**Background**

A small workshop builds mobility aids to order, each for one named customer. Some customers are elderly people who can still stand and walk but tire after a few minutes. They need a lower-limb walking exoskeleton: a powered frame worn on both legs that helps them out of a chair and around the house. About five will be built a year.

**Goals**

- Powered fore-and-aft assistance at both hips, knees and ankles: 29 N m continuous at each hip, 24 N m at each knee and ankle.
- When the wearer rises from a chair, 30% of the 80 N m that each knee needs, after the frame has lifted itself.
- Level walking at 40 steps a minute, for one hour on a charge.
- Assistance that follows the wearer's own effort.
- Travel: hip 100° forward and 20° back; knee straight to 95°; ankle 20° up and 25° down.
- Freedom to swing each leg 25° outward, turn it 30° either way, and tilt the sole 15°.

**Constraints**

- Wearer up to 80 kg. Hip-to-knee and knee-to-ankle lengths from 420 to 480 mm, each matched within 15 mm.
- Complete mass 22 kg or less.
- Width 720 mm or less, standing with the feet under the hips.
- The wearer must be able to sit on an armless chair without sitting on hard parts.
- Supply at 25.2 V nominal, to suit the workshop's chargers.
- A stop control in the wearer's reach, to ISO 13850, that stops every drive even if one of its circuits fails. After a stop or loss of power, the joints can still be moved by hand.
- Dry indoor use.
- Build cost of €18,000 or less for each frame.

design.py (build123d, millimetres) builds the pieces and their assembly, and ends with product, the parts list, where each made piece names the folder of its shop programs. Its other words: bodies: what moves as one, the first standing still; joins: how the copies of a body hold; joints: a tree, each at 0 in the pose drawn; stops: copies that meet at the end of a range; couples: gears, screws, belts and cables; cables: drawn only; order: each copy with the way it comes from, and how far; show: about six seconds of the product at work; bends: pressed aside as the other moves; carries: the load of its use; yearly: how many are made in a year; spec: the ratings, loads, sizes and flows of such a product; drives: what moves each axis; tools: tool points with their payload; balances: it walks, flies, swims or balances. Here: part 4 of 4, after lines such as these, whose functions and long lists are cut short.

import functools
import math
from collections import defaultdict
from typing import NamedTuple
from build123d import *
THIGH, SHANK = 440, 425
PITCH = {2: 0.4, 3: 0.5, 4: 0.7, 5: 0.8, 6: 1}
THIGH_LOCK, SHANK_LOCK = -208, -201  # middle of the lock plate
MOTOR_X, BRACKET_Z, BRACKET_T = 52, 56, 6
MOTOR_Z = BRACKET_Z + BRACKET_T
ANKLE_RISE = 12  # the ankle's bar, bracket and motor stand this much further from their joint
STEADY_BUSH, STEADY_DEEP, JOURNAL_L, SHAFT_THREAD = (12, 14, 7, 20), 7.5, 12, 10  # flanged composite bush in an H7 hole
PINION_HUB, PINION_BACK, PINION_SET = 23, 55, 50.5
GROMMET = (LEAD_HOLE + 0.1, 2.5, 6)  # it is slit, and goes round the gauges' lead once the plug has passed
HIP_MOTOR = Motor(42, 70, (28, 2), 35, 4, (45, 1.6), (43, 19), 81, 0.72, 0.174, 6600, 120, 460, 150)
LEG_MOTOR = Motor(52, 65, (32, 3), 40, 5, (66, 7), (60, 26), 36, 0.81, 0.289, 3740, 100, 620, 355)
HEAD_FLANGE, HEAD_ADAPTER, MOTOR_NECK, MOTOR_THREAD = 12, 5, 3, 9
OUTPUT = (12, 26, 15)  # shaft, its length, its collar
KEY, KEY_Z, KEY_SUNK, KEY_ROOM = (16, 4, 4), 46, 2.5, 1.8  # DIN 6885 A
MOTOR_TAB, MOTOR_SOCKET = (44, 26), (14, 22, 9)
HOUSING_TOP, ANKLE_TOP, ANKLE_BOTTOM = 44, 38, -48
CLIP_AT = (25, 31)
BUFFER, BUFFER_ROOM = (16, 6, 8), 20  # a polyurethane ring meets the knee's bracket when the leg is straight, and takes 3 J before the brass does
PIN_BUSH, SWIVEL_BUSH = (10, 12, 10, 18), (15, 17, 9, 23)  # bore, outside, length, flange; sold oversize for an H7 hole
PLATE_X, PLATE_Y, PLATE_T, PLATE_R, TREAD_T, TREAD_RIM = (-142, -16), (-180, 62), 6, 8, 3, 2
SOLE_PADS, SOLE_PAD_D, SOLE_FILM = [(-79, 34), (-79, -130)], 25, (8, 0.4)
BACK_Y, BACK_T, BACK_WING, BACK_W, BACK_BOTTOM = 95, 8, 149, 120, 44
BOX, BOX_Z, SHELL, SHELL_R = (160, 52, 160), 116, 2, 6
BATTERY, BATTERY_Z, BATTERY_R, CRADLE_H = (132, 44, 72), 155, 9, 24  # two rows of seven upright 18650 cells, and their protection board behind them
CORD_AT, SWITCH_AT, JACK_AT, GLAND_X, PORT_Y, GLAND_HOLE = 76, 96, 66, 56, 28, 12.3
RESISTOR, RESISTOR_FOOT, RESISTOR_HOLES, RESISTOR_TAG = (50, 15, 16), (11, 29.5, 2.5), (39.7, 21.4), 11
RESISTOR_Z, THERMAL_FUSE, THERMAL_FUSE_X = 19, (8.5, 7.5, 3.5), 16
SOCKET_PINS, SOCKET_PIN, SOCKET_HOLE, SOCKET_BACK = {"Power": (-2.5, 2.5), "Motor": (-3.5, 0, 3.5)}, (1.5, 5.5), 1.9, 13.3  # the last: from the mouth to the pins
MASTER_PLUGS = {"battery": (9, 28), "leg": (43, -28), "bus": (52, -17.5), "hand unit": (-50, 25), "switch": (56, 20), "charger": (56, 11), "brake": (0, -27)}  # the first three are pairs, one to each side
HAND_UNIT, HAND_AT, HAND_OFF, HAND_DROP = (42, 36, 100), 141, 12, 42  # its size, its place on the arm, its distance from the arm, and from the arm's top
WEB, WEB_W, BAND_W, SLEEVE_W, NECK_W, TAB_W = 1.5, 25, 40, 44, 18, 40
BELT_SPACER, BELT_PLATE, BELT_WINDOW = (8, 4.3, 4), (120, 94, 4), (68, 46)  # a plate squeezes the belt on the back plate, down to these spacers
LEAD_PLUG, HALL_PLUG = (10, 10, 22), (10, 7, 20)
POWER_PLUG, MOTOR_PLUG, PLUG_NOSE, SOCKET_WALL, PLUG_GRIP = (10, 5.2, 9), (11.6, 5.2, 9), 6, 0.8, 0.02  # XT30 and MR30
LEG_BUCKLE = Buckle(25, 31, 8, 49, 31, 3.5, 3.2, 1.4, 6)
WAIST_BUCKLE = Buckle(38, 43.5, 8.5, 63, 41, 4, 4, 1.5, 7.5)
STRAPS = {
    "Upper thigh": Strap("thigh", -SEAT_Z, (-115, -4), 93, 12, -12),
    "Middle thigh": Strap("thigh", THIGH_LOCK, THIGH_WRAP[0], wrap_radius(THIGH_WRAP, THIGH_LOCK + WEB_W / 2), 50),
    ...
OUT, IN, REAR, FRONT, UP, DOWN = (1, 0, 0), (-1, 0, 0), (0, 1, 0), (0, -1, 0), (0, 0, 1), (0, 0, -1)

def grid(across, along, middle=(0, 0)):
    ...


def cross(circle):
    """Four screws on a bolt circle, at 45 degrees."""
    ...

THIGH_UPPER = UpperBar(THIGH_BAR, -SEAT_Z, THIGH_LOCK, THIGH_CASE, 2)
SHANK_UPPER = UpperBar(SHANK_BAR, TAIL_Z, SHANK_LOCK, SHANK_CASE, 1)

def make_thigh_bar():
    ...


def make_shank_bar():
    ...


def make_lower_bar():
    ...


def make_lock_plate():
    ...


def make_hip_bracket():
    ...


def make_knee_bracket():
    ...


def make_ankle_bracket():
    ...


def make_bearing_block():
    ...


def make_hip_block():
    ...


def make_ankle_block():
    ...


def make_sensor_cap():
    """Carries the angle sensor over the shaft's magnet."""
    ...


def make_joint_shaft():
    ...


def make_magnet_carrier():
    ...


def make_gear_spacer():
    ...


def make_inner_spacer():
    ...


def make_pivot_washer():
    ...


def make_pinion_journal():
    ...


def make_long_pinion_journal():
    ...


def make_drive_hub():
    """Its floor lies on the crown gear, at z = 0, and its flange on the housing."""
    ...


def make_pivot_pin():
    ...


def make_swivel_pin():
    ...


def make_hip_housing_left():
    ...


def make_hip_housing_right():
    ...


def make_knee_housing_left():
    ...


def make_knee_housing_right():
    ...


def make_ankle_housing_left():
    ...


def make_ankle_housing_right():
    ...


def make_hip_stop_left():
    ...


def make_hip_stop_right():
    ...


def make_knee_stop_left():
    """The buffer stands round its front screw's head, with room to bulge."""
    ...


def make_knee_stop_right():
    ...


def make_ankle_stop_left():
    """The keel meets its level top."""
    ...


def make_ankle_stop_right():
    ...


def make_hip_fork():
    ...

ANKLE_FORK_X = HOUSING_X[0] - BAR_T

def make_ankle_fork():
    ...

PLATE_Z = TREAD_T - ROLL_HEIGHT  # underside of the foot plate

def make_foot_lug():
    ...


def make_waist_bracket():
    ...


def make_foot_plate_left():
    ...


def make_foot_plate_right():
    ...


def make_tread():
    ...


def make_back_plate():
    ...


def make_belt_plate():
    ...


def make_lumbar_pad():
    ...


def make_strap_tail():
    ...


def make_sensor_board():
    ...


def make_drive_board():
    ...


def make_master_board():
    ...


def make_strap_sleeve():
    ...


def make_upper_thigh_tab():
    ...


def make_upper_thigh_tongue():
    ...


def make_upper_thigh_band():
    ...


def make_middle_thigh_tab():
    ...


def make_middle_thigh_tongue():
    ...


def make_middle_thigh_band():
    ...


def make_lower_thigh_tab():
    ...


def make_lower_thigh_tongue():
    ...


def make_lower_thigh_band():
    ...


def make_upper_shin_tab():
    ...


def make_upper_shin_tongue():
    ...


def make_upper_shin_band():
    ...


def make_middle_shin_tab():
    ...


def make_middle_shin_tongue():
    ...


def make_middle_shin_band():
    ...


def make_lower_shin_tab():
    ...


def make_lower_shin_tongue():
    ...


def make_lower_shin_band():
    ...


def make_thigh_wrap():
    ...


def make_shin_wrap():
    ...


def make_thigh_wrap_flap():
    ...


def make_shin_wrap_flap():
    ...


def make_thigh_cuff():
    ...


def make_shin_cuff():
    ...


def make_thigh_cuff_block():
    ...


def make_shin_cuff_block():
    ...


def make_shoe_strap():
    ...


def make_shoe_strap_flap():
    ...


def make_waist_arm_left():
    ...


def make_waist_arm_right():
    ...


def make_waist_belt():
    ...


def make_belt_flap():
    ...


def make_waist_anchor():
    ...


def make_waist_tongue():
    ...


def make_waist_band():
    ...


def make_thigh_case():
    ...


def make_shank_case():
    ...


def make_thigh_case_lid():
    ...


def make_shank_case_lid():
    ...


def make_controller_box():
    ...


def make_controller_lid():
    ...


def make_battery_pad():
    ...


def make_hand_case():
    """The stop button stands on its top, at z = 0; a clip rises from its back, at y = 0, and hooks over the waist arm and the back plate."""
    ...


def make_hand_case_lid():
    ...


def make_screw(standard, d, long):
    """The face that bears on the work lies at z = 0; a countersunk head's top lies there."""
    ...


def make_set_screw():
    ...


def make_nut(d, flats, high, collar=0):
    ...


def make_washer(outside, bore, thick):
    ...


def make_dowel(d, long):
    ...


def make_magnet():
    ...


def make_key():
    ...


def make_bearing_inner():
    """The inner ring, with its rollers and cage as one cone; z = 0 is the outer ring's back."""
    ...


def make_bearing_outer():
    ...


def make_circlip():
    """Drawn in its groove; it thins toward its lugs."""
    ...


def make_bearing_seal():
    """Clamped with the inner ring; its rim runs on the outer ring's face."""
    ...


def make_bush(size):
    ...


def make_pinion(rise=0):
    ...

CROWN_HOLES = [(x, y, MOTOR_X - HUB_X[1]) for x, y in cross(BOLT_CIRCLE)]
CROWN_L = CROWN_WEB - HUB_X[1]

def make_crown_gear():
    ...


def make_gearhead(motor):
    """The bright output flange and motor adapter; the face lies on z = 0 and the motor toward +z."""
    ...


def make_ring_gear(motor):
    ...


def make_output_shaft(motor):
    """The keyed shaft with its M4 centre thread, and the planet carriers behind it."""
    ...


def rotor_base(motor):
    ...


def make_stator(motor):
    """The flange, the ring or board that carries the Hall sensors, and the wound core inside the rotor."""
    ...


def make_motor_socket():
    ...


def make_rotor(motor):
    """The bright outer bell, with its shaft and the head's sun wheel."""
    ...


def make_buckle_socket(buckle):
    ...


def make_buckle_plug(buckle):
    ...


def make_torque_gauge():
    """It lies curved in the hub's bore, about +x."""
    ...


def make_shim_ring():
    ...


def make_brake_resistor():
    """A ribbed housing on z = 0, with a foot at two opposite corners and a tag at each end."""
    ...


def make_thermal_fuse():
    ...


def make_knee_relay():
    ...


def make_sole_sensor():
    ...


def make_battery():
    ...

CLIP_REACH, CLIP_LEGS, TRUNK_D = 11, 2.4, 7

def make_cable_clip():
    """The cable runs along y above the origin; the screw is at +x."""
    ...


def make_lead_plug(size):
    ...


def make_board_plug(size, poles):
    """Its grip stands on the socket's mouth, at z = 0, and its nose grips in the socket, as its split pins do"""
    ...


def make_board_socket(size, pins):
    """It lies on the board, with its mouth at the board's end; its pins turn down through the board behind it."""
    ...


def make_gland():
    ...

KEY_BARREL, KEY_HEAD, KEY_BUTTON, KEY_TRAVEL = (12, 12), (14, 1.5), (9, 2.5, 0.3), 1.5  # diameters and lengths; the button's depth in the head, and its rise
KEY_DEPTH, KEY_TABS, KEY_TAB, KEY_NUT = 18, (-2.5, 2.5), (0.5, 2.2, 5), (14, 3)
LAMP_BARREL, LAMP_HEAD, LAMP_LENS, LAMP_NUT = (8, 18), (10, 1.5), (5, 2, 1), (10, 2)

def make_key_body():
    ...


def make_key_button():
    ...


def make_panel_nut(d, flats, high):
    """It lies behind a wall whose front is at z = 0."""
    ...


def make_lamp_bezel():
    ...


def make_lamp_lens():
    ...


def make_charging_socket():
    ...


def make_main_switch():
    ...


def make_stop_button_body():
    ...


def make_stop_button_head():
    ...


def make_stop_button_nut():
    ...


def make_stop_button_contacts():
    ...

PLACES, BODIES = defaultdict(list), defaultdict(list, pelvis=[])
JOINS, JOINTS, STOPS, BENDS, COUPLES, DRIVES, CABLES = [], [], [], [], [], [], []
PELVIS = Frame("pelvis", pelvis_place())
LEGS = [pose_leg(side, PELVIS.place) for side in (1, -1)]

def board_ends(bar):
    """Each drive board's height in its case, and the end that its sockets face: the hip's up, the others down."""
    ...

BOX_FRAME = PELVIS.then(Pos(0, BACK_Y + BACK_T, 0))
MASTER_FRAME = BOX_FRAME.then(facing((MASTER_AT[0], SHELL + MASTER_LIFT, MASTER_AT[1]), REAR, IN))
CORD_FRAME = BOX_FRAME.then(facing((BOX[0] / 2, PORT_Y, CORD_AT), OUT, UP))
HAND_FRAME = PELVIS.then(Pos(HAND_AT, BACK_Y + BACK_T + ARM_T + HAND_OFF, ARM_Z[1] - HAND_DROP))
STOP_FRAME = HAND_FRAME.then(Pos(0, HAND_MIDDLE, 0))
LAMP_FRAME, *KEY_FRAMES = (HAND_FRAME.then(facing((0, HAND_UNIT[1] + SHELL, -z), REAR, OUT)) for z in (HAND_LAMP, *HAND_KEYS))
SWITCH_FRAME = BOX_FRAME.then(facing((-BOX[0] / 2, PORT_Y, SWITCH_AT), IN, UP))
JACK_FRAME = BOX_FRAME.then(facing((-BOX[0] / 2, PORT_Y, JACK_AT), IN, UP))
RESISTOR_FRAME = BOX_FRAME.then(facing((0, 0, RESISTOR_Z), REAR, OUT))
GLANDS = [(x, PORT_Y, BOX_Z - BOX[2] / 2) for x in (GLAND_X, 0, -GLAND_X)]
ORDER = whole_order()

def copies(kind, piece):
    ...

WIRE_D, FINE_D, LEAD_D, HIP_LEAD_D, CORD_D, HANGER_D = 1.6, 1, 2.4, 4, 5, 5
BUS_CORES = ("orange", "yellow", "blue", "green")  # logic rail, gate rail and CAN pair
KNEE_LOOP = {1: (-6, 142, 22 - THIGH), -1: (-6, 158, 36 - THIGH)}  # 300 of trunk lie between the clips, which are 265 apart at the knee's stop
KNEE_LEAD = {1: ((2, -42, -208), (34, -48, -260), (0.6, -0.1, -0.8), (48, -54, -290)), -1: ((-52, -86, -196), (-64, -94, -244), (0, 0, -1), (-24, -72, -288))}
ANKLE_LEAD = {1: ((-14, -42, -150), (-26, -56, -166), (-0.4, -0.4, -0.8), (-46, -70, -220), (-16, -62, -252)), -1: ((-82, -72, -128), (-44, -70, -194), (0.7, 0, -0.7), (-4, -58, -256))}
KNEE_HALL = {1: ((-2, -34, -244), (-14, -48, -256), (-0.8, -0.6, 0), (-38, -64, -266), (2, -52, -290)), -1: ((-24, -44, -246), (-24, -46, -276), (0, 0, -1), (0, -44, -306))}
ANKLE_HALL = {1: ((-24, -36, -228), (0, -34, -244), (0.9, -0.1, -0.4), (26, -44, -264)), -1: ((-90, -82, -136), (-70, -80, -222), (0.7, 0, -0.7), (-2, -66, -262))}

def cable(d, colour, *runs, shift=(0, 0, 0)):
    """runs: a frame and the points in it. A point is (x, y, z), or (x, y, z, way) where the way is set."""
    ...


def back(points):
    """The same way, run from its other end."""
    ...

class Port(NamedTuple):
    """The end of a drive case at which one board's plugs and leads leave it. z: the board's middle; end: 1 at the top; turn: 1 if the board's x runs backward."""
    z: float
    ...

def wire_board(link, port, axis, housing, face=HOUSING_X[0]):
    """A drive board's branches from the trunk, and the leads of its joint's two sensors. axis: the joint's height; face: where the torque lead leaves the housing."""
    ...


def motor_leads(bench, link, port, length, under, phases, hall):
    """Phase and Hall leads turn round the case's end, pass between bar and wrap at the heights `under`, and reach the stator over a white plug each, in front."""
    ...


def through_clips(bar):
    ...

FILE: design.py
def wire_leg(bench, leg):
    side, thigh, shank = leg.thigh.side, leg.thigh, leg.shank
    knee, hip, ankle = (Port(bar.case + z, end, side * end) for bar in (THIGH_UPPER, SHANK_UPPER) for z, end in board_ends(bar))
    gland, clip = (GLAND_X, BACK_Y + BACK_T + PORT_Y), (CLIP_AT[0], CLIP_AT[1] + CLIP_REACH, HOUSING_TOP + (TRUNK_D + CLIP_LEGS) / 2)
    floor = BOX_Z - BOX[2] / 2
    cores = [("leg", LEAD_D, colour, u, 20) for colour, u in (("red", -3.6), ("black", 3.6))] + [("bus", FINE_D, colour, 2 * k - 3, 16) for k, colour in enumerate(BUS_CORES)]
    for (plug, d, colour, across, high), (x, y) in zip(cores, ((-1.3, 0), (1.3, 0), *grid(2.2, 4.4))):
        u, v = MASTER_PLUGS[plug]
        cable(d, colour, (MASTER_FRAME, *[(-side * (u + across), v, z, UP) for z in (6, high)]), (leg.pelvis, (gland[0] + x, gland[1] + y, floor + 8, DOWN)))
    over_hip = (clip[0] - 48, clip[1] + 26, clip[2]), *[(clip[0] + x, *clip[1:], OUT) for x in (-8, 8)], (clip[0] + 43, clip[1] + 37, clip[2] - 2, (0.15, 1, -0.1)), (48, 136, 24)  # 320 of trunk follow this clip, enough to pass round the housing at full flexion
    waist = (*gland, floor + 9, DOWN), (*gland, floor - 24, DOWN), (92, 126, -36), (150, 112, -12)
    cable(TRUNK_D, "black", (leg.pelvis, *waist), (leg.hip, *over_hip), (thigh, (6, 132, -34), (-16, 78, -72), *through_clips(THIGH_UPPER), KNEE_LOOP[side]), (shank, *through_clips(SHANK_UPPER)))

    wire_board(thigh, hip, 0, leg.hip)
    wire_board(thigh, knee, -THIGH, shank)
    wire_board(shank, ankle, -SHANK, leg.ankle, ANKLE_FORK_X)
    x, z = MOTOR_X + MOTOR_TAB[0] - MOTOR_SOCKET[0] / 2, -MOTOR_Z - rotor_base(HIP_MOTOR) - MOTOR_SOCKET[2] / 2 + 0.5
    for d, start, lane in ((HIP_LEAD_D, hip.plug("Motor"), 2), (LEAD_D, hip.lead("hall"), -2)):
        cable(d, "black", (thigh, *start, hip.past(18, 62 + 2 * lane, 28 + lane), (66 + lane, 62 + lane, z + 16), (x + lane, 22, z, FRONT), (x + lane, 4, z, FRONT)))
    motor_leads(bench, thigh, knee, THIGH, (THIGH_LOCK + 30, THIGH_LOCK - 34), KNEE_LEAD[side], KNEE_HALL[side])
    motor_leads(bench, shank, ankle, SHANK - ANKLE_RISE, (SHANK_LOCK + 30, SHANK_LOCK + side * -28), ANKLE_LEAD[side], ANKLE_HALL[side])
    tab = (PLATE_X[1] + 10, SOLE_PADS[0][1] + SOLE_FILM[0] / 2, PLATE_Z + PLATE_T + LEAD_D / 2)
    cable(LEAD_D, "black", (leg.foot, (*tab, OUT), (8, 54, tab[2] + 12)), (leg.ankle, (-14, 92, 0)), (shank, (0, 66, 80 - SHANK), *back(ankle.lead("sole"))))


def wire_controller():
    def pair(at, plus, frame, ends, d=WIRE_D, high=16):
        """Two leads from a plug of the master board, whose plus pin lies so far from its middle."""
        for colour, across, end in zip(("red", "black"), (plus, -plus), ends):
            cable(d, colour, (MASTER_FRAME, *[(at[0] + across, at[1], z, UP) for z in (6, high)]), (frame, (*end, UP)))

    u, v = MASTER_PLUGS["battery"]
    for x in (-u, u):
        pair((x, v), math.copysign(3.6, x), BOX_FRAME, [(-x * share, BOX[1] - 10, BATTERY_Z - BATTERY[2] / 2) for share in (1.3, 0.7)], 3, 22)
    pair(MASTER_PLUGS["switch"], -1.5, SWITCH_FRAME, [(x, 0, -17) for x in (3.5, -3.5)])
    pair(MASTER_PLUGS["charger"], -3, JACK_FRAME, [(x, 0, -13) for x in (2, -2)])

    # The brake resistor's cord has two cores of 1.5 mm2; the red one passes the thermal fuse, and all three joints are sleeved.
    (u, v), (_, y, floor), (long, _, high) = MASTER_PLUGS["brake"], GLANDS[1], RESISTOR
    tag, top, far = long / 2 + RESISTOR_TAG, high + THERMAL_FUSE[2] / 2, THERMAL_FUSE_X + THERMAL_FUSE[0] / 2
    cable(CORD_D, "black", (BOX_FRAME, (0, y, floor + 9, DOWN), (0, y, floor - 24, DOWN)))
    for colour, side, ends in (("red", 1, [(far + 7, 9, top + 2), (far, 2, top, IN)]), ("black", -1, [(-tag - 7, 8, high), (-tag, 0, high / 2, OUT)])):
        cable(LEAD_D, colour, (MASTER_FRAME, *[(u - side * 2.5, v, z, UP) for z in (6, 12)]), (BOX_FRAME, (side * 1.2, y, floor + 8, DOWN)))
        cable(LEAD_D, colour, (BOX_FRAME, (side * 1.2, y, floor - 23, DOWN), (side * 12, y - 2, floor - 34, (side, 0, 0))), (RESISTOR_FRAME, *ends))
    cable(WIRE_D, "red", (RESISTOR_FRAME, (far, -2, top, OUT), (tag + 1, -2, top, OUT), (tag, 0, high / 2, IN)))

    # The hand unit's cord has eight cores, and is coiled to reach 1 m
    foot = SHELL + 10 - HAND_UNIT[2]
    loop = (114, 128, 52), (116, 146, 4), (132, 152, -10)
    cable(CORD_D, "black", (MASTER_FRAME, *[(*MASTER_PLUGS["hand unit"], z, UP) for z in (6, 18)]), (CORD_FRAME, *[(0, 0, z, UP) for z in (-8, 22)]), (PELVIS, *loop), (STOP_FRAME, *[(0, 0, z, UP) for z in (foot - 36, foot)]))
    tags = [(STOP_FRAME, (x, y, -34), UP) for x, y in grid(8.8, 13.3)] + [(LAMP_FRAME, (x, 0, -LAMP_BARREL[1]), UP) for x in (-1.6, 1.6)]
    tags += [(key, (x, 0, -KEY_DEPTH - KEY_TAB[2]), UP) for key in KEY_FRAMES for x in KEY_TABS]
    for k, (frame, tag, way) in enumerate(tags):
        x = 1.2 * k - 5.4
        cable(FINE_D, ("red", "black")[k % 2], (STOP_FRAME, (x / 4, 0, foot, UP), (x, -12, foot + 6)), (frame, (*tag, way)))


for leg in LEGS:
    wire_leg(ORDER, leg)
wire_controller()
# A cord runs from the belt to the left thigh strap; its slack for the hip's three axes bows forward
cable(HANGER_D, "black", (PELVIS, (176, -44, 126), (186, -80, 98), (191, -102, 58), (180, -106, 18)), (LEGS[0].thigh, (-22, -74, -38), (-12, -26, -70)))


# ---------------------------------------------------------------- materials and bought parts

BRIGHT = "aluminium"


def made(finish, material, *names, **more):
    return {name: {"folder": name.lower().replace(" ", "_"), "material": material, "finish": finish, **more} for name in names}


def tapped(d, pitch, points, way, depth):
    return [{"male": False, "d": d, "pitch": pitch, "from": tuple(at), "to": tuple(Vector(at) + Vector(way) * depth)} for at in points]


def both(*names):
    return [f"{name} {hand}" for name in names for hand in ("left", "right")]


def gear_motor(joint, motor):
    name = f"planetary gear motor, head {motor.d} mm {motor.ratio}:1, flat brushless motor 24 V {motor.watts} W with Hall sensors"
    part = lambda finish, grams, material="steel": {"bought": name, "finish": finish, "material": material, "grams": round(grams)}
    threads = tapped(motor.screw, PITCH[motor.screw], [(x, y, 0) for x, y in cross(motor.circle)], UP, MOTOR_THREAD)
    return {
        f"{joint} gearhead": {**part("stainless steel", 0.3 * motor.head_grams), "threads": threads},
        f"{joint} ring gear": part("blackened steel", 0.25 * motor.head_grams),
        f"{joint} output shaft": {**part("steel", 0.45 * motor.head_grams), "threads": tapped(4, PITCH[4], [(0, 0, -OUTPUT[1])], UP, SHAFT_THREAD)},
        f"{joint} stator": part("#2f7d4f plastic" if motor is HIP_MOTOR else "black plastic", 0.55 * motor.motor_grams),
        f"{joint} rotor": part("stainless steel", 0.45 * motor.motor_grams),
        **({"Hip motor socket": part("#e6e2d2 plastic", 2, "PA6")} if motor is HIP_MOTOR else {}),
    }


def bevel_pinion(rise, grams):
    name = f"straight bevel pinion, module 2, 15 teeth, mounting distance {PINION_BACK + rise}, bore 12 with keyway, hardened steel"
    threads = tapped(4, PITCH[4], [(PINION_HUB / 2, 0, PINION_SET + rise)], IN, PINION_HUB / 2 - OUTPUT[0] / 2 - KEY_ROOM)
    return {"bought": name, "material": "steel C45", "finish": "steel", "grams": grams, "threads": threads}


def composite_bush(size, grams):
    return {"bought": "flanged composite bush {} x {} x {}, flange {}".format(*size), "material": "mild steel strip with sintered bronze and PTFE lining", "finish": "tin-plated steel", "grams": grams}


def hardened_dowel(d, long):
    return {"bought": f"hardened dowel pin {d} m6 x {long}, steel, ISO 8734", "material": "hardened steel, 60 HRC", "finish": "ground steel", "grams": round(0.0062 * d * d * long, 1)}


def buckle_parts(kind, buckle, grams):
    name = f"side-release buckle {buckle.strap} mm, acetal, black"
    return {f"{kind} buckle {part}": {"bought": name, "finish": "black plastic", "material": "acetal (POM)", "grams": grams} for part in ("socket", "plug")}


def screws(kind, standard, *sizes, finish="stainless steel"):
    return {f"{kind} screw {size}": {"bought": f"{standard} {size}", "finish": finish} for size in sizes}


STOP_BUTTON = {"bought": "emergency stop button 16 mm, 30 mm head, twist release, 2 NC", "material": "PA6", "finish": "black plastic"}
KEY_SWITCH = {"bought": "panel push button 12 mm, momentary, flush, 2 A", "material": "stainless steel 304", "finish": "stainless steel"}
LAMP = {"bought": "panel indicator lamp 8 mm, LED, 24 V DC, red", "material": "brass, nickel-plated", "finish": "nickel"}
TAPER_BEARING = {"bought": "taper roller bearing 30202, 15 x 35 x 11.75", "material": "bearing steel 100Cr6", "finish": "ground steel"}
PIECES = {
    **made(BRIGHT, "aluminium 6061-T6", "Thigh bar", "Shank bar", "Lower bar", "Lock plate", "Hip bracket", "Knee bracket", "Ankle bracket", "Hip block", "Bearing block", "Ankle block"),
    **made(BRIGHT, "aluminium 6061-T6", *both("Hip housing", "Knee housing", "Ankle housing"), "Hip fork", "Ankle fork", "Foot lug", "Waist bracket"),
    **made(BRIGHT, "aluminium 6061-T6", "Drive hub", "Gear spacer", "Inner spacer", "Magnet carrier", "Thigh cuff block", "Shin cuff block", "Back plate", "Belt plate"),
    **made(BRIGHT, "aluminium 5052-H32", *both("Waist arm")),
    **made("black anodised", "aluminium 6061-T6", "Sensor cap", "Thigh cuff", "Shin cuff"),
    **made("#625b58 paint", "aluminium 6061-T6", *both("Foot plate")),
    **made("stainless steel", "stainless steel 303", "Pinion journal", "Long pinion journal", "Pivot washer"),
    **made("stainless steel", "stainless steel 420", "Joint shaft", "Pivot pin", "Swivel pin"),  # from bar that is sold hardened and tempered, 500 MPa at yield
    **made("brass", "brass C360", *both("Hip stop", "Knee stop", "Ankle stop")),
    **made("black rubber", "rubber", "Tread"),
    **made("black foam", "foam", "Battery pad"),
    **made("black fabric", "foam", "Waist belt", "Lumbar pad", "Thigh wrap", "Shin wrap"),  # cloth-faced foam, as one layer
    **made("black fabric", "fabric", "Belt flap", "Waist anchor", "Waist tongue", "Strap sleeve", "Strap tail", "Lower shin band"),
    **made("black fabric", "fabric", "Shoe strap", "Shoe strap flap", "Thigh wrap flap", "Shin wrap flap"),  # hook-and-loop tape
    **made("black fabric", "fabric", *[f"{name} {part}" for name in STRAPS for part in ("tab", "tongue")]),
    **made("#6d6c66 fabric", "fabric", "Waist band", *[f"{name} band" for name, strap in STRAPS.items() if strap.width == BAND_W]),
    **made("black plastic", "PA12", "Thigh case", "Thigh case lid", "Shank case", "Shank case lid", "Controller box", "Controller lid", "Hand case", "Hand case lid"),
    **made("green", "FR4", "Sensor board", "Drive board", "Master board"),
    **gear_motor("Hip", HIP_MOTOR), **gear_motor("Leg", LEG_MOTOR),
    # The gears' supplier bores, keyways and taps them to order; they run open, in grease.
    "Bevel pinion": bevel_pinion(0, 70),
    "Long bevel pinion": bevel_pinion(ANKLE_RISE, 95),
    "Crown gear": {"bought": "straight bevel gear, module 2, 45 teeth, bore 15, 4 x M6, hardened steel", "material": "steel C45", "finish": "blackened steel", "grams": 360,
                   "threads": tapped(6, PITCH[6], CROWN_HOLES, DOWN, CROWN_L)},
    "Parallel key": {"bought": "parallel key DIN6885 A 4 x 4 x 16, steel C45", "material": "steel C45", "finish": "steel", "grams": 2},
    "Bearing outer ring": {**TAPER_BEARING, "grams": 16},
    "Bearing inner ring": {**TAPER_BEARING, "grams": 34},
    "Circlip": {"bought": "bore circlip DIN 472 35 x 1.5, groove 37 x 1.6", "material": "spring steel", "finish": "blackened spring steel", "grams": 3.3},
    "Bearing seal": {"bought": "steel sealing ring 30202 AV, 15 x 34 x 0.3", "material": "mild steel", "finish": "zinc steel", "grams": 2},
    "Pivot bush": {"bought": "flanged plain bush 10 x 12 x 10, flange 18, plastic", "material": "filled pa6 with solid lubricant", "finish": "dark grey plastic", "grams": 0.7},
    "Swivel bush": composite_bush(SWIVEL_BUSH, 4.8),
    "Pinion bush": composite_bush(STEADY_BUSH, 3.3),
    "Magnet": {"bought": "MAGNET 6x2.5"},  # magnetised across its diameter
    "Torque gauge": {"bought": "foil strain gauge, half bridge for torsion, two grids at 45 degrees, 350 ohm, 6 x 6, sealed", "material": "PET", "finish": "#b07a2a plastic", "grams": 0.1},
    "Shim ring": {"bought": "shim ring 15 x 21 x 0.5, steel, DIN 988", "material": "steel strip, cold rolled", "finish": "steel", "grams": 0.7},
    "Lead grommet": {"bought": "split cable grommet, plain sleeve for a 9 mm hole and a 2.5 mm lead, 6 long, EPDM", "material": "rubber EPDM", "finish": "black rubber", "grams": 0.4},
    "Knee buffer": {"bought": "elastomer spring 16 x 6 x 8, polyurethane, 95 Shore A", "material": "polyurethane rubber", "finish": "#c2a63c rubber", "grams": 1.7},
    "Brake resistor": {"bought": "wirewound resistor in an aluminium housing, 2.2 ohm, rated 50 W on a heat sink", "material": "aluminium", "finish": "gold anodised", "grams": 32},
    "Thermal fuse": {"bought": "thermal fuse 76 C, 15 A, 60 V DC, flat ceramic case", "material": "ceramic", "finish": "white plastic", "grams": 0.8},
    "Knee relay": {"bought": "changeover relay, 12 V coil, resting contact 10 A, surface-mounted, 14 x 13 x 10.5", "material": "PA6", "finish": "black plastic", "grams": 4},
    "Sole sensor": {"bought": "force-sensing film insole strip, heel and ball zones, 3 leads", "material": "PET", "finish": "#2b2b2b plastic", "grams": 3},
    "Battery": {"bought": "lithium-ion pack 7S2P 25.2 V 6 Ah 40 A (70 A for 5 s), with protection board and thermistor", "material": "PVC", "finish": "#2456a8 plastic", "grams": 760},
    "Main switch": {"bought": "SWITCH rocker"},
    "Charging socket": {"bought": "JACK 5.5x2.1"},
    "Socket nut": {"bought": "panel nut M8x1", "material": "brass C360", "finish": "nickel", "grams": 1, "threads": tapped(8, 1, [(0, 0, 0)], UP, 2)},
    "Cable gland": {"bought": "GLAND M12", "finish": "black plastic"},
    "Gland nut": {"bought": "gland lock nut M12x1.5, nylon", "material": "PA6", "finish": "black plastic", "grams": 1, "threads": tapped(12, 1.5, [(0, 0, 0)], UP, 5)},
    "Stop button body": {**STOP_BUTTON, "grams": 6, "threads": [{"male": True, "d": 16, "pitch": 1, "from": [0, 0, -0.5], "to": [0, 0, -9.5]}]},
    "Stop button head": {**STOP_BUTTON, "finish": "red plastic", "grams": 7},
    "Stop button nut": {**STOP_BUTTON, "grams": 1, "threads": tapped(16, 1, [(0, 0, -SHELL)], DOWN, 4)},
    "Stop button contacts": {**STOP_BUTTON, "grams": 9},
    "Key body": {**KEY_SWITCH, "grams": 5, "threads": [{"male": True, "d": 12, "pitch": 0.75, "from": [0, 0, 0], "to": [0, 0, -12]}]},
    "Key button": {**KEY_SWITCH, "grams": 0.8},
    "Key nut": {**KEY_SWITCH, "material": "nickel brass", "finish": "nickel", "grams": 1.1, "threads": tapped(12, 0.75, [(0, 0, -SHELL)], DOWN, KEY_NUT[1])},
    "Lamp bezel": {**LAMP, "grams": 4.1, "threads": [{"male": True, "d": 8, "pitch": 0.75, "from": [0, 0, 0], "to": [0, 0, -16]}]},
    "Lamp lens": {**LAMP, "material": "PC", "finish": "red plastic", "grams": 0.1},
    "Lamp nut": {**LAMP, "grams": 0.6, "threads": tapped(8, 0.75, [(0, 0, -SHELL)], DOWN, LAMP_NUT[1])},
    "Cable clip": {"bought": "nylon P-clip 7 mm, 10 wide, M4, black", "material": "PA6", "finish": "black plastic", "grams": 1, "flexible": True},
    "Lead plug": {"bought": "Mini-Fit in-line plug and socket, 4 poles, high-current contacts, 13 A a pole, white", "material": "PA6", "finish": "white plastic", "grams": 4},
    "Hall plug": {"bought": "Micro-Fit 3.0 in-line plug and socket, 6 poles, white", "material": "PA6", "finish": "#e6e2d2 plastic", "grams": 2},
    "Power plug": {"bought": "XT30 plug, 2 poles, keyed, 15 A steady and 30 A peak", "material": "PA6", "finish": "black plastic", "grams": 1},
    "Power socket": {"bought": "XT30PW board socket, 2 poles, keyed, right-angle", "material": "PA6", "finish": "yellow plastic", "grams": 1},
    "Motor socket": {"bought": "MR30PW board socket, 3 poles, keyed, right-angle", "material": "PA6", "finish": "yellow plastic", "grams": 1.5},
    "Motor plug": {"bought": "MR30 plug, 3 poles, keyed, 15 A steady and 30 A peak", "material": "PA6", "finish": "black plastic", "grams": 1.5},
    **buckle_parts("Leg", LEG_BUCKLE, 3), **buckle_parts("Waist", WAIST_BUCKLE, 7),
    # Machine screws that have no lock nut go in with medium-strength thread locker.
    **screws("Countersunk", "ISO10642", "M3x12", "M4x12", "M4x16", "M4x30", "M4x40", "M5x12", "M5x16", "M6x25"),
    **screws("Button", "ISO7380", "M4x8", "M4x12", "M4x20", "M4x30", "M6x12", "M6x20"),
    **screws("Button", "ISO7380", "M5x25", finish="blackened steel"),
    **screws("Cap", "ISO4762", "M3x8", "M3x12", "M5x30", "M6x20", finish="blackened steel"),
    **screws("Set", "ISO4026", "M4x4", finish="blackened steel"),
    "Tapping screw": {"bought": "TAPPING 2.9x9.5"},
    "Clip screw": {"bought": "TAPPING 3.9x9.5"},
    "Lock nut M5": {"bought": "ISO7040 M5", "finish": "blackened steel"},
    "Belt spacer": {"bought": "aluminium round spacer M4 x 4, plain, outside 8", "material": "aluminium", "finish": "aluminium", "grams": 0.5},
    **{f"Dowel {d}x{long}": hardened_dowel(d, long) for d, long in ((4, 12), (5, 16))},
}

# One stride, as (hip, knee, ankle) of the left leg from straight; the right leg follows half a stride later.
STRIDE = [(24, 10, 2), (10, 18, 6), (-12, 16, 12), (26, 66, 6)]
CADENCE = 48


def show_step(left, right, seconds):
    move = {f"{leg.hand} {joint}": angle - leg.angles[joint] for leg, pose in zip(LEGS, (left, right)) for joint, angle in zip(("hip", "knee", "ankle"), pose)}
    return {"move": move, "seconds": seconds}


SHOW = [show_step(STRIDE[k % 4], STRIDE[(k + 2) % 4], 60 / CADENCE / 2) for k in range(3, 12)]
SHOW.append(show_step(*[[leg.angles[joint] for joint in ("hip", "knee", "ankle")] for leg in LEGS], 0.8))

if __name__ == "__main__":
    assembly = Compound(children=[
        *copies("Thigh bar", make_thigh_bar()),  # Thigh bar
        *copies("Shank bar", make_shank_bar()),  # Shank bar
        *copies("Lower bar", make_lower_bar()),  # Lower bar
        *copies("Lock plate", make_lock_plate()),  # Lock plate
        *copies("Hip bracket", make_hip_bracket()),  # Hip bracket
        *copies("Knee bracket", make_knee_bracket()),  # Knee bracket
        *copies("Ankle bracket", make_ankle_bracket()),  # Ankle bracket
        *copies("Hip block", make_hip_block()),  # Hip block
        *copies("Bearing block", make_bearing_block()),  # Bearing block
        *copies("Ankle block", make_ankle_block()),  # Ankle block
        *copies("Hip housing left", make_hip_housing_left()),  # Hip housing left
        *copies("Hip housing right", make_hip_housing_right()),  # Hip housing right
        *copies("Knee housing left", make_knee_housing_left()),  # Knee housing left
        *copies("Knee housing right", make_knee_housing_right()),  # Knee housing right
        *copies("Ankle housing left", make_ankle_housing_left()),  # Ankle housing left
        *copies("Ankle housing right", make_ankle_housing_right()),  # Ankle housing right
        *copies("Hip fork", make_hip_fork()),  # Hip fork
        *copies("Ankle fork", make_ankle_fork()),  # Ankle fork
        *copies("Foot lug", make_foot_lug()),  # Foot lug
        *copies("Waist bracket", make_waist_bracket()),  # Waist bracket
        *copies("Drive hub", make_drive_hub()),  # Drive hub
        *copies("Gear spacer", make_gear_spacer()),  # Gear spacer
        *copies("Inner spacer", make_inner_spacer()),  # Inner spacer
        *copies("Magnet carrier", make_magnet_carrier()),  # Magnet carrier
        *copies("Thigh cuff block", make_thigh_cuff_block()),  # Thigh cuff block
        *copies("Shin cuff block", make_shin_cuff_block()),  # Shin cuff block
        *copies("Back plate", make_back_plate()),  # Back plate
        *copies("Belt plate", make_belt_plate()),  # Belt plate
        *copies("Waist arm left", make_waist_arm_left()),  # Waist arm left
        *copies("Waist arm right", make_waist_arm_right()),  # Waist arm right
        *copies("Sensor cap", make_sensor_cap()),  # Sensor cap
        *copies("Thigh cuff", make_thigh_cuff()),  # Thigh cuff
        *copies("Shin cuff", make_shin_cuff()),  # Shin cuff
        *copies("Foot plate left", make_foot_plate_left()),  # Foot plate left
        *copies("Foot plate right", make_foot_plate_right()),  # Foot plate right
        *copies("Joint shaft", make_joint_shaft()),  # Joint shaft
        *copies("Pinion journal", make_pinion_journal()),  # Pinion journal
        *copies("Long pinion journal", make_long_pinion_journal()),  # Long pinion journal
        *copies("Pivot washer", make_pivot_washer()),  # Pivot washer
        *copies("Pivot pin", make_pivot_pin()),  # Pivot pin
        *copies("Swivel pin", make_swivel_pin()),  # Swivel pin
        *copies("Hip stop left", make_hip_stop_left()),  # Hip stop left
        *copies("Hip stop right", make_hip_stop_right()),  # Hip stop right
        *copies("Ankle stop left", make_ankle_stop_left()),  # Ankle stop left
        *copies("Ankle stop right", make_ankle_stop_right()),  # Ankle stop right
        *copies("Knee stop left", make_knee_stop_left()),  # Knee stop left
        *copies("Knee stop right", make_knee_stop_right()),  # Knee stop right
        *copies("Tread", make_tread()),  # Tread
        *copies("Battery pad", make_battery_pad()),  # Battery pad
        *copies("Waist belt", make_waist_belt()),  # Waist belt
        *copies("Lumbar pad", make_lumbar_pad()),  # Lumbar pad
        *copies("Thigh wrap", make_thigh_wrap()),  # Thigh wrap
        *copies("Shin wrap", make_shin_wrap()),  # Shin wrap
        *copies("Thigh wrap flap", make_thigh_wrap_flap()),  # Thigh wrap flap
        *copies("Shin wrap flap", make_shin_wrap_flap()),  # Shin wrap flap
        *copies("Belt flap", make_belt_flap()),  # Belt flap
        *copies("Waist anchor", make_waist_anchor()),  # Waist anchor
        *copies("Waist tongue", make_waist_tongue()),  # Waist tongue
        *copies("Strap sleeve", make_strap_sleeve()),  # Strap sleeve
        *copies("Strap tail", make_strap_tail()),  # Strap tail
        *copies("Shoe strap", make_shoe_strap()),  # Shoe strap
        *copies("Shoe strap flap", make_shoe_strap_flap()),  # Shoe strap flap
        *copies("Lower shin band", make_lower_shin_band()),  # Lower shin band
        *copies("Upper thigh tab", make_upper_thigh_tab()),  # Upper thigh tab
        *copies("Upper thigh tongue", make_upper_thigh_tongue()),  # Upper thigh tongue
        *copies("Middle thigh tab", make_middle_thigh_tab()),  # Middle thigh tab
        *copies("Middle thigh tongue", make_middle_thigh_tongue()),  # Middle thigh tongue
        *copies("Lower thigh tab", make_lower_thigh_tab()),  # Lower thigh tab
        *copies("Lower thigh tongue", make_lower_thigh_tongue()),  # Lower thigh tongue
        *copies("Upper shin tab", make_upper_shin_tab()),  # Upper shin tab
        *copies("Upper shin tongue", make_upper_shin_tongue()),  # Upper shin tongue
        *copies("Middle shin tab", make_middle_shin_tab()),  # Middle shin tab
        *copies("Middle shin tongue", make_middle_shin_tongue()),  # Middle shin tongue
        *copies("Lower shin tab", make_lower_shin_tab()),  # Lower shin tab
        *copies("Lower shin tongue", make_lower_shin_tongue()),  # Lower shin tongue
        *copies("Waist band", make_waist_band()),  # Waist band
        *copies("Upper thigh band", make_upper_thigh_band()),  # Upper thigh band
        *copies("Middle thigh band", make_middle_thigh_band()),  # Middle thigh band
        *copies("Lower thigh band", make_lower_thigh_band()),  # Lower thigh band
        *copies("Upper shin band", make_upper_shin_band()),  # Upper shin band
        *copies("Middle shin band", make_middle_shin_band()),  # Middle shin band
        *copies("Thigh case", make_thigh_case()),  # Thigh case
        *copies("Thigh case lid", make_thigh_case_lid()),  # Thigh case lid
        *copies("Shank case", make_shank_case()),  # Shank case
        *copies("Shank case lid", make_shank_case_lid()),  # Shank case lid
        *copies("Controller box", make_controller_box()),  # Controller box
        *copies("Controller lid", make_controller_lid()),  # Controller lid
        *copies("Hand case", make_hand_case()),  # Hand case
        *copies("Hand case lid", make_hand_case_lid()),  # Hand case lid
        *copies("Sensor board", make_sensor_board()),  # Sensor board
        *copies("Drive board", make_drive_board()),  # Drive board
        *copies("Master board", make_master_board()),  # Master board
        *copies("Hip gearhead", make_gearhead(HIP_MOTOR)),  # Hip gearhead
        *copies("Hip ring gear", make_ring_gear(HIP_MOTOR)),  # Hip ring gear
        *copies("Hip output shaft", make_output_shaft(HIP_MOTOR)),  # Hip output shaft
        *copies("Hip stator", make_stator(HIP_MOTOR)),  # Hip stator
        *copies("Hip rotor", make_rotor(HIP_MOTOR)),  # Hip rotor
        *copies("Hip motor socket", make_motor_socket()),  # Hip motor socket
        *copies("Leg gearhead", make_gearhead(LEG_MOTOR)),  # Leg gearhead
        *copies("Leg ring gear", make_ring_gear(LEG_MOTOR)),  # Leg ring gear
        *copies("Leg output shaft", make_output_shaft(LEG_MOTOR)),  # Leg output shaft
        *copies("Leg stator", make_stator(LEG_MOTOR)),  # Leg stator
        *copies("Leg rotor", make_rotor(LEG_MOTOR)),  # Leg rotor
        *copies("Bevel pinion", make_pinion()),  # Bevel pinion
        *copies("Long bevel pinion", make_pinion(ANKLE_RISE)),  # Long bevel pinion
        *copies("Crown gear", make_crown_gear()),  # Crown gear
        *copies("Parallel key", make_key()),  # Parallel key
        *copies("Bearing outer ring", make_bearing_outer()),  # Bearing outer ring
        *copies("Bearing inner ring", make_bearing_inner()),  # Bearing inner ring
        *copies("Circlip", make_circlip()),  # Circlip
        *copies("Bearing seal", make_bearing_seal()),  # Bearing seal
        *copies("Pivot bush", make_bush(PIN_BUSH)),  # Pivot bush
        *copies("Swivel bush", make_bush(SWIVEL_BUSH)),  # Swivel bush
        *copies("Pinion bush", make_bush(STEADY_BUSH)),  # Pinion bush
        *copies("Magnet", make_magnet()),  # Magnet
        *copies("Torque gauge", make_torque_gauge()),  # Torque gauge
        *copies("Shim ring", make_shim_ring()),  # Shim ring
        *copies("Knee buffer", make_washer(*BUFFER)),  # Knee buffer
        *copies("Lead grommet", make_washer(*GROMMET)),  # Lead grommet
        *copies("Brake resistor", make_brake_resistor()),  # Brake resistor
        *copies("Thermal fuse", make_thermal_fuse()),  # Thermal fuse
        *copies("Knee relay", make_knee_relay()),  # Knee relay
        *copies("Sole sensor", make_sole_sensor()),  # Sole sensor
        *copies("Battery", make_battery()),  # Battery
        *copies("Main switch", make_main_switch()),  # Main switch
        *copies("Charging socket", make_charging_socket()),  # Charging socket
        *copies("Socket nut", make_nut(8, 11, 2)),  # Socket nut
        *copies("Cable gland", make_gland()),  # Cable gland
        *copies("Gland nut", make_nut(12, 17, 5)),  # Gland nut
        *copies("Stop button body", make_stop_button_body()),  # Stop button body
        *copies("Stop button head", make_stop_button_head()),  # Stop button head
        *copies("Stop button nut", make_stop_button_nut()),  # Stop button nut
        *copies("Stop button contacts", make_stop_button_contacts()),  # Stop button contacts
        *copies("Key body", make_key_body()),  # Key body
        *copies("Key button", make_key_button()),  # Key button
        *copies("Key nut", make_panel_nut(KEY_BARREL[0], *KEY_NUT)),  # Key nut
        *copies("Lamp bezel", make_lamp_bezel()),  # Lamp bezel
        *copies("Lamp lens", make_lamp_lens()),  # Lamp lens
        *copies("Lamp nut", make_panel_nut(LAMP_BARREL[0], *LAMP_NUT)),  # Lamp nut
        *copies("Cable clip", make_cable_clip()),  # Cable clip
        *copies("Lead plug", make_lead_plug(LEAD_PLUG)),  # Lead plug
        *copies("Hall plug", make_lead_plug(HALL_PLUG)),  # Hall plug
        *copies("Power plug", make_board_plug(POWER_PLUG, 2)),  # Power plug
        *copies("Motor plug", make_board_plug(MOTOR_PLUG, 3)),  # Motor plug
        *copies("Power socket", make_board_socket(POWER_PLUG, SOCKET_PINS["Power"])),  # Power socket
        *copies("Motor socket", make_board_socket(MOTOR_PLUG, SOCKET_PINS["Motor"])),  # Motor socket
        *copies("Leg buckle socket", make_buckle_socket(LEG_BUCKLE)),  # Leg buckle socket
        *copies("Leg buckle plug", make_buckle_plug(LEG_BUCKLE)),  # Leg buckle plug
        *copies("Waist buckle socket", make_buckle_socket(WAIST_BUCKLE)),  # Waist buckle socket
        *copies("Waist buckle plug", make_buckle_plug(WAIST_BUCKLE)),  # Waist buckle plug
        *copies("Countersunk screw M3x12", make_screw("ISO10642", 3, 12)),  # Countersunk screw M3x12
        *copies("Countersunk screw M4x12", make_screw("ISO10642", 4, 12)),  # Countersunk screw M4x12
        *copies("Countersunk screw M4x16", make_screw("ISO10642", 4, 16)),  # Countersunk screw M4x16
        *copies("Countersunk screw M4x30", make_screw("ISO10642", 4, 30)),  # Countersunk screw M4x30
        *copies("Countersunk screw M4x40", make_screw("ISO10642", 4, 40)),  # Countersunk screw M4x40
        *copies("Countersunk screw M5x12", make_screw("ISO10642", 5, 12)),  # Countersunk screw M5x12
        *copies("Countersunk screw M5x16", make_screw("ISO10642", 5, 16)),  # Countersunk screw M5x16
        *copies("Countersunk screw M6x25", make_screw("ISO10642", 6, 25)),  # Countersunk screw M6x25
        *copies("Button screw M4x8", make_screw("ISO7380", 4, 8)),  # Button screw M4x8
        *copies("Button screw M4x12", make_screw("ISO7380", 4, 12)),  # Button screw M4x12
        *copies("Button screw M4x20", make_screw("ISO7380", 4, 20)),  # Button screw M4x20
        *copies("Button screw M4x30", make_screw("ISO7380", 4, 30)),  # Button screw M4x30
        *copies("Button screw M6x12", make_screw("ISO7380", 6, 12)),  # Button screw M6x12
        *copies("Button screw M6x20", make_screw("ISO7380", 6, 20)),  # Button screw M6x20
        *copies("Button screw M5x25", make_screw("ISO7380", 5, 25)),  # Button screw M5x25
        *copies("Cap screw M3x8", make_screw("ISO4762", 3, 8)),  # Cap screw M3x8
        *copies("Cap screw M3x12", make_screw("ISO4762", 3, 12)),  # Cap screw M3x12

        *copies("Cap screw M5x30", make_screw("ISO4762", 5, 30)),  # Cap screw M5x30
        *copies("Cap screw M6x20", make_screw("ISO4762", 6, 20)),  # Cap screw M6x20
        *copies("Set screw M4x4", make_set_screw()),  # Set screw M4x4
        *copies("Tapping screw", make_screw("TAPPING", 2.9, 9.5)),  # Tapping screw
        *copies("Clip screw", make_screw("TAPPING", 3.9, 9.5)),  # Clip screw
        *copies("Lock nut M5", make_nut(5, 8, 4.7, 6.2)),  # Lock nut M5
        *copies("Belt spacer", make_washer(*BELT_SPACER)),  # Belt spacer
        *copies("Dowel 4x12", make_dowel(4, 12)),  # Dowel 4x12
        *copies("Dowel 5x16", make_dowel(5, 16)),  # Dowel 5x16
    ])

product = {
    "name": "EXO-LEGS lower-limb walking exoskeleton",
    "yearly": 5,
    "pieces": PIECES,
    "bodies": dict(BODIES),
    "joins": JOINS,
    "joints": JOINTS,
    "stops": STOPS,
    "bends": BENDS,
    "couples": COUPLES,
    "drives": DRIVES,
    "tools": [{"on": f"Foot plate {leg.hand}-1", "at": leg.foot.point((SOLE_PADS[0][0], 0, PLATE_Z + PLATE_T)), "payload_kg": 0} for leg in LEGS],  # it assists the wearer and carries nothing
    "balances": True,  # it walks, but it is the wearer who keeps it upright
    "carries": [{"on": [f"Foot plate {leg.hand}-1" for leg in LEGS], "newtons": 800}],  # a wearer of 80 kg
    "cables": CABLES,
    "order": ORDER,
    "show": SHOW,
    "spec": {
        "grams": 22000,
        "volts": 25.2,
        "run_hours": 1,
        "loads": [{"joint": drive["joint"], "newton_metres": drive["rated"]} for drive in DRIVES],
    },
}
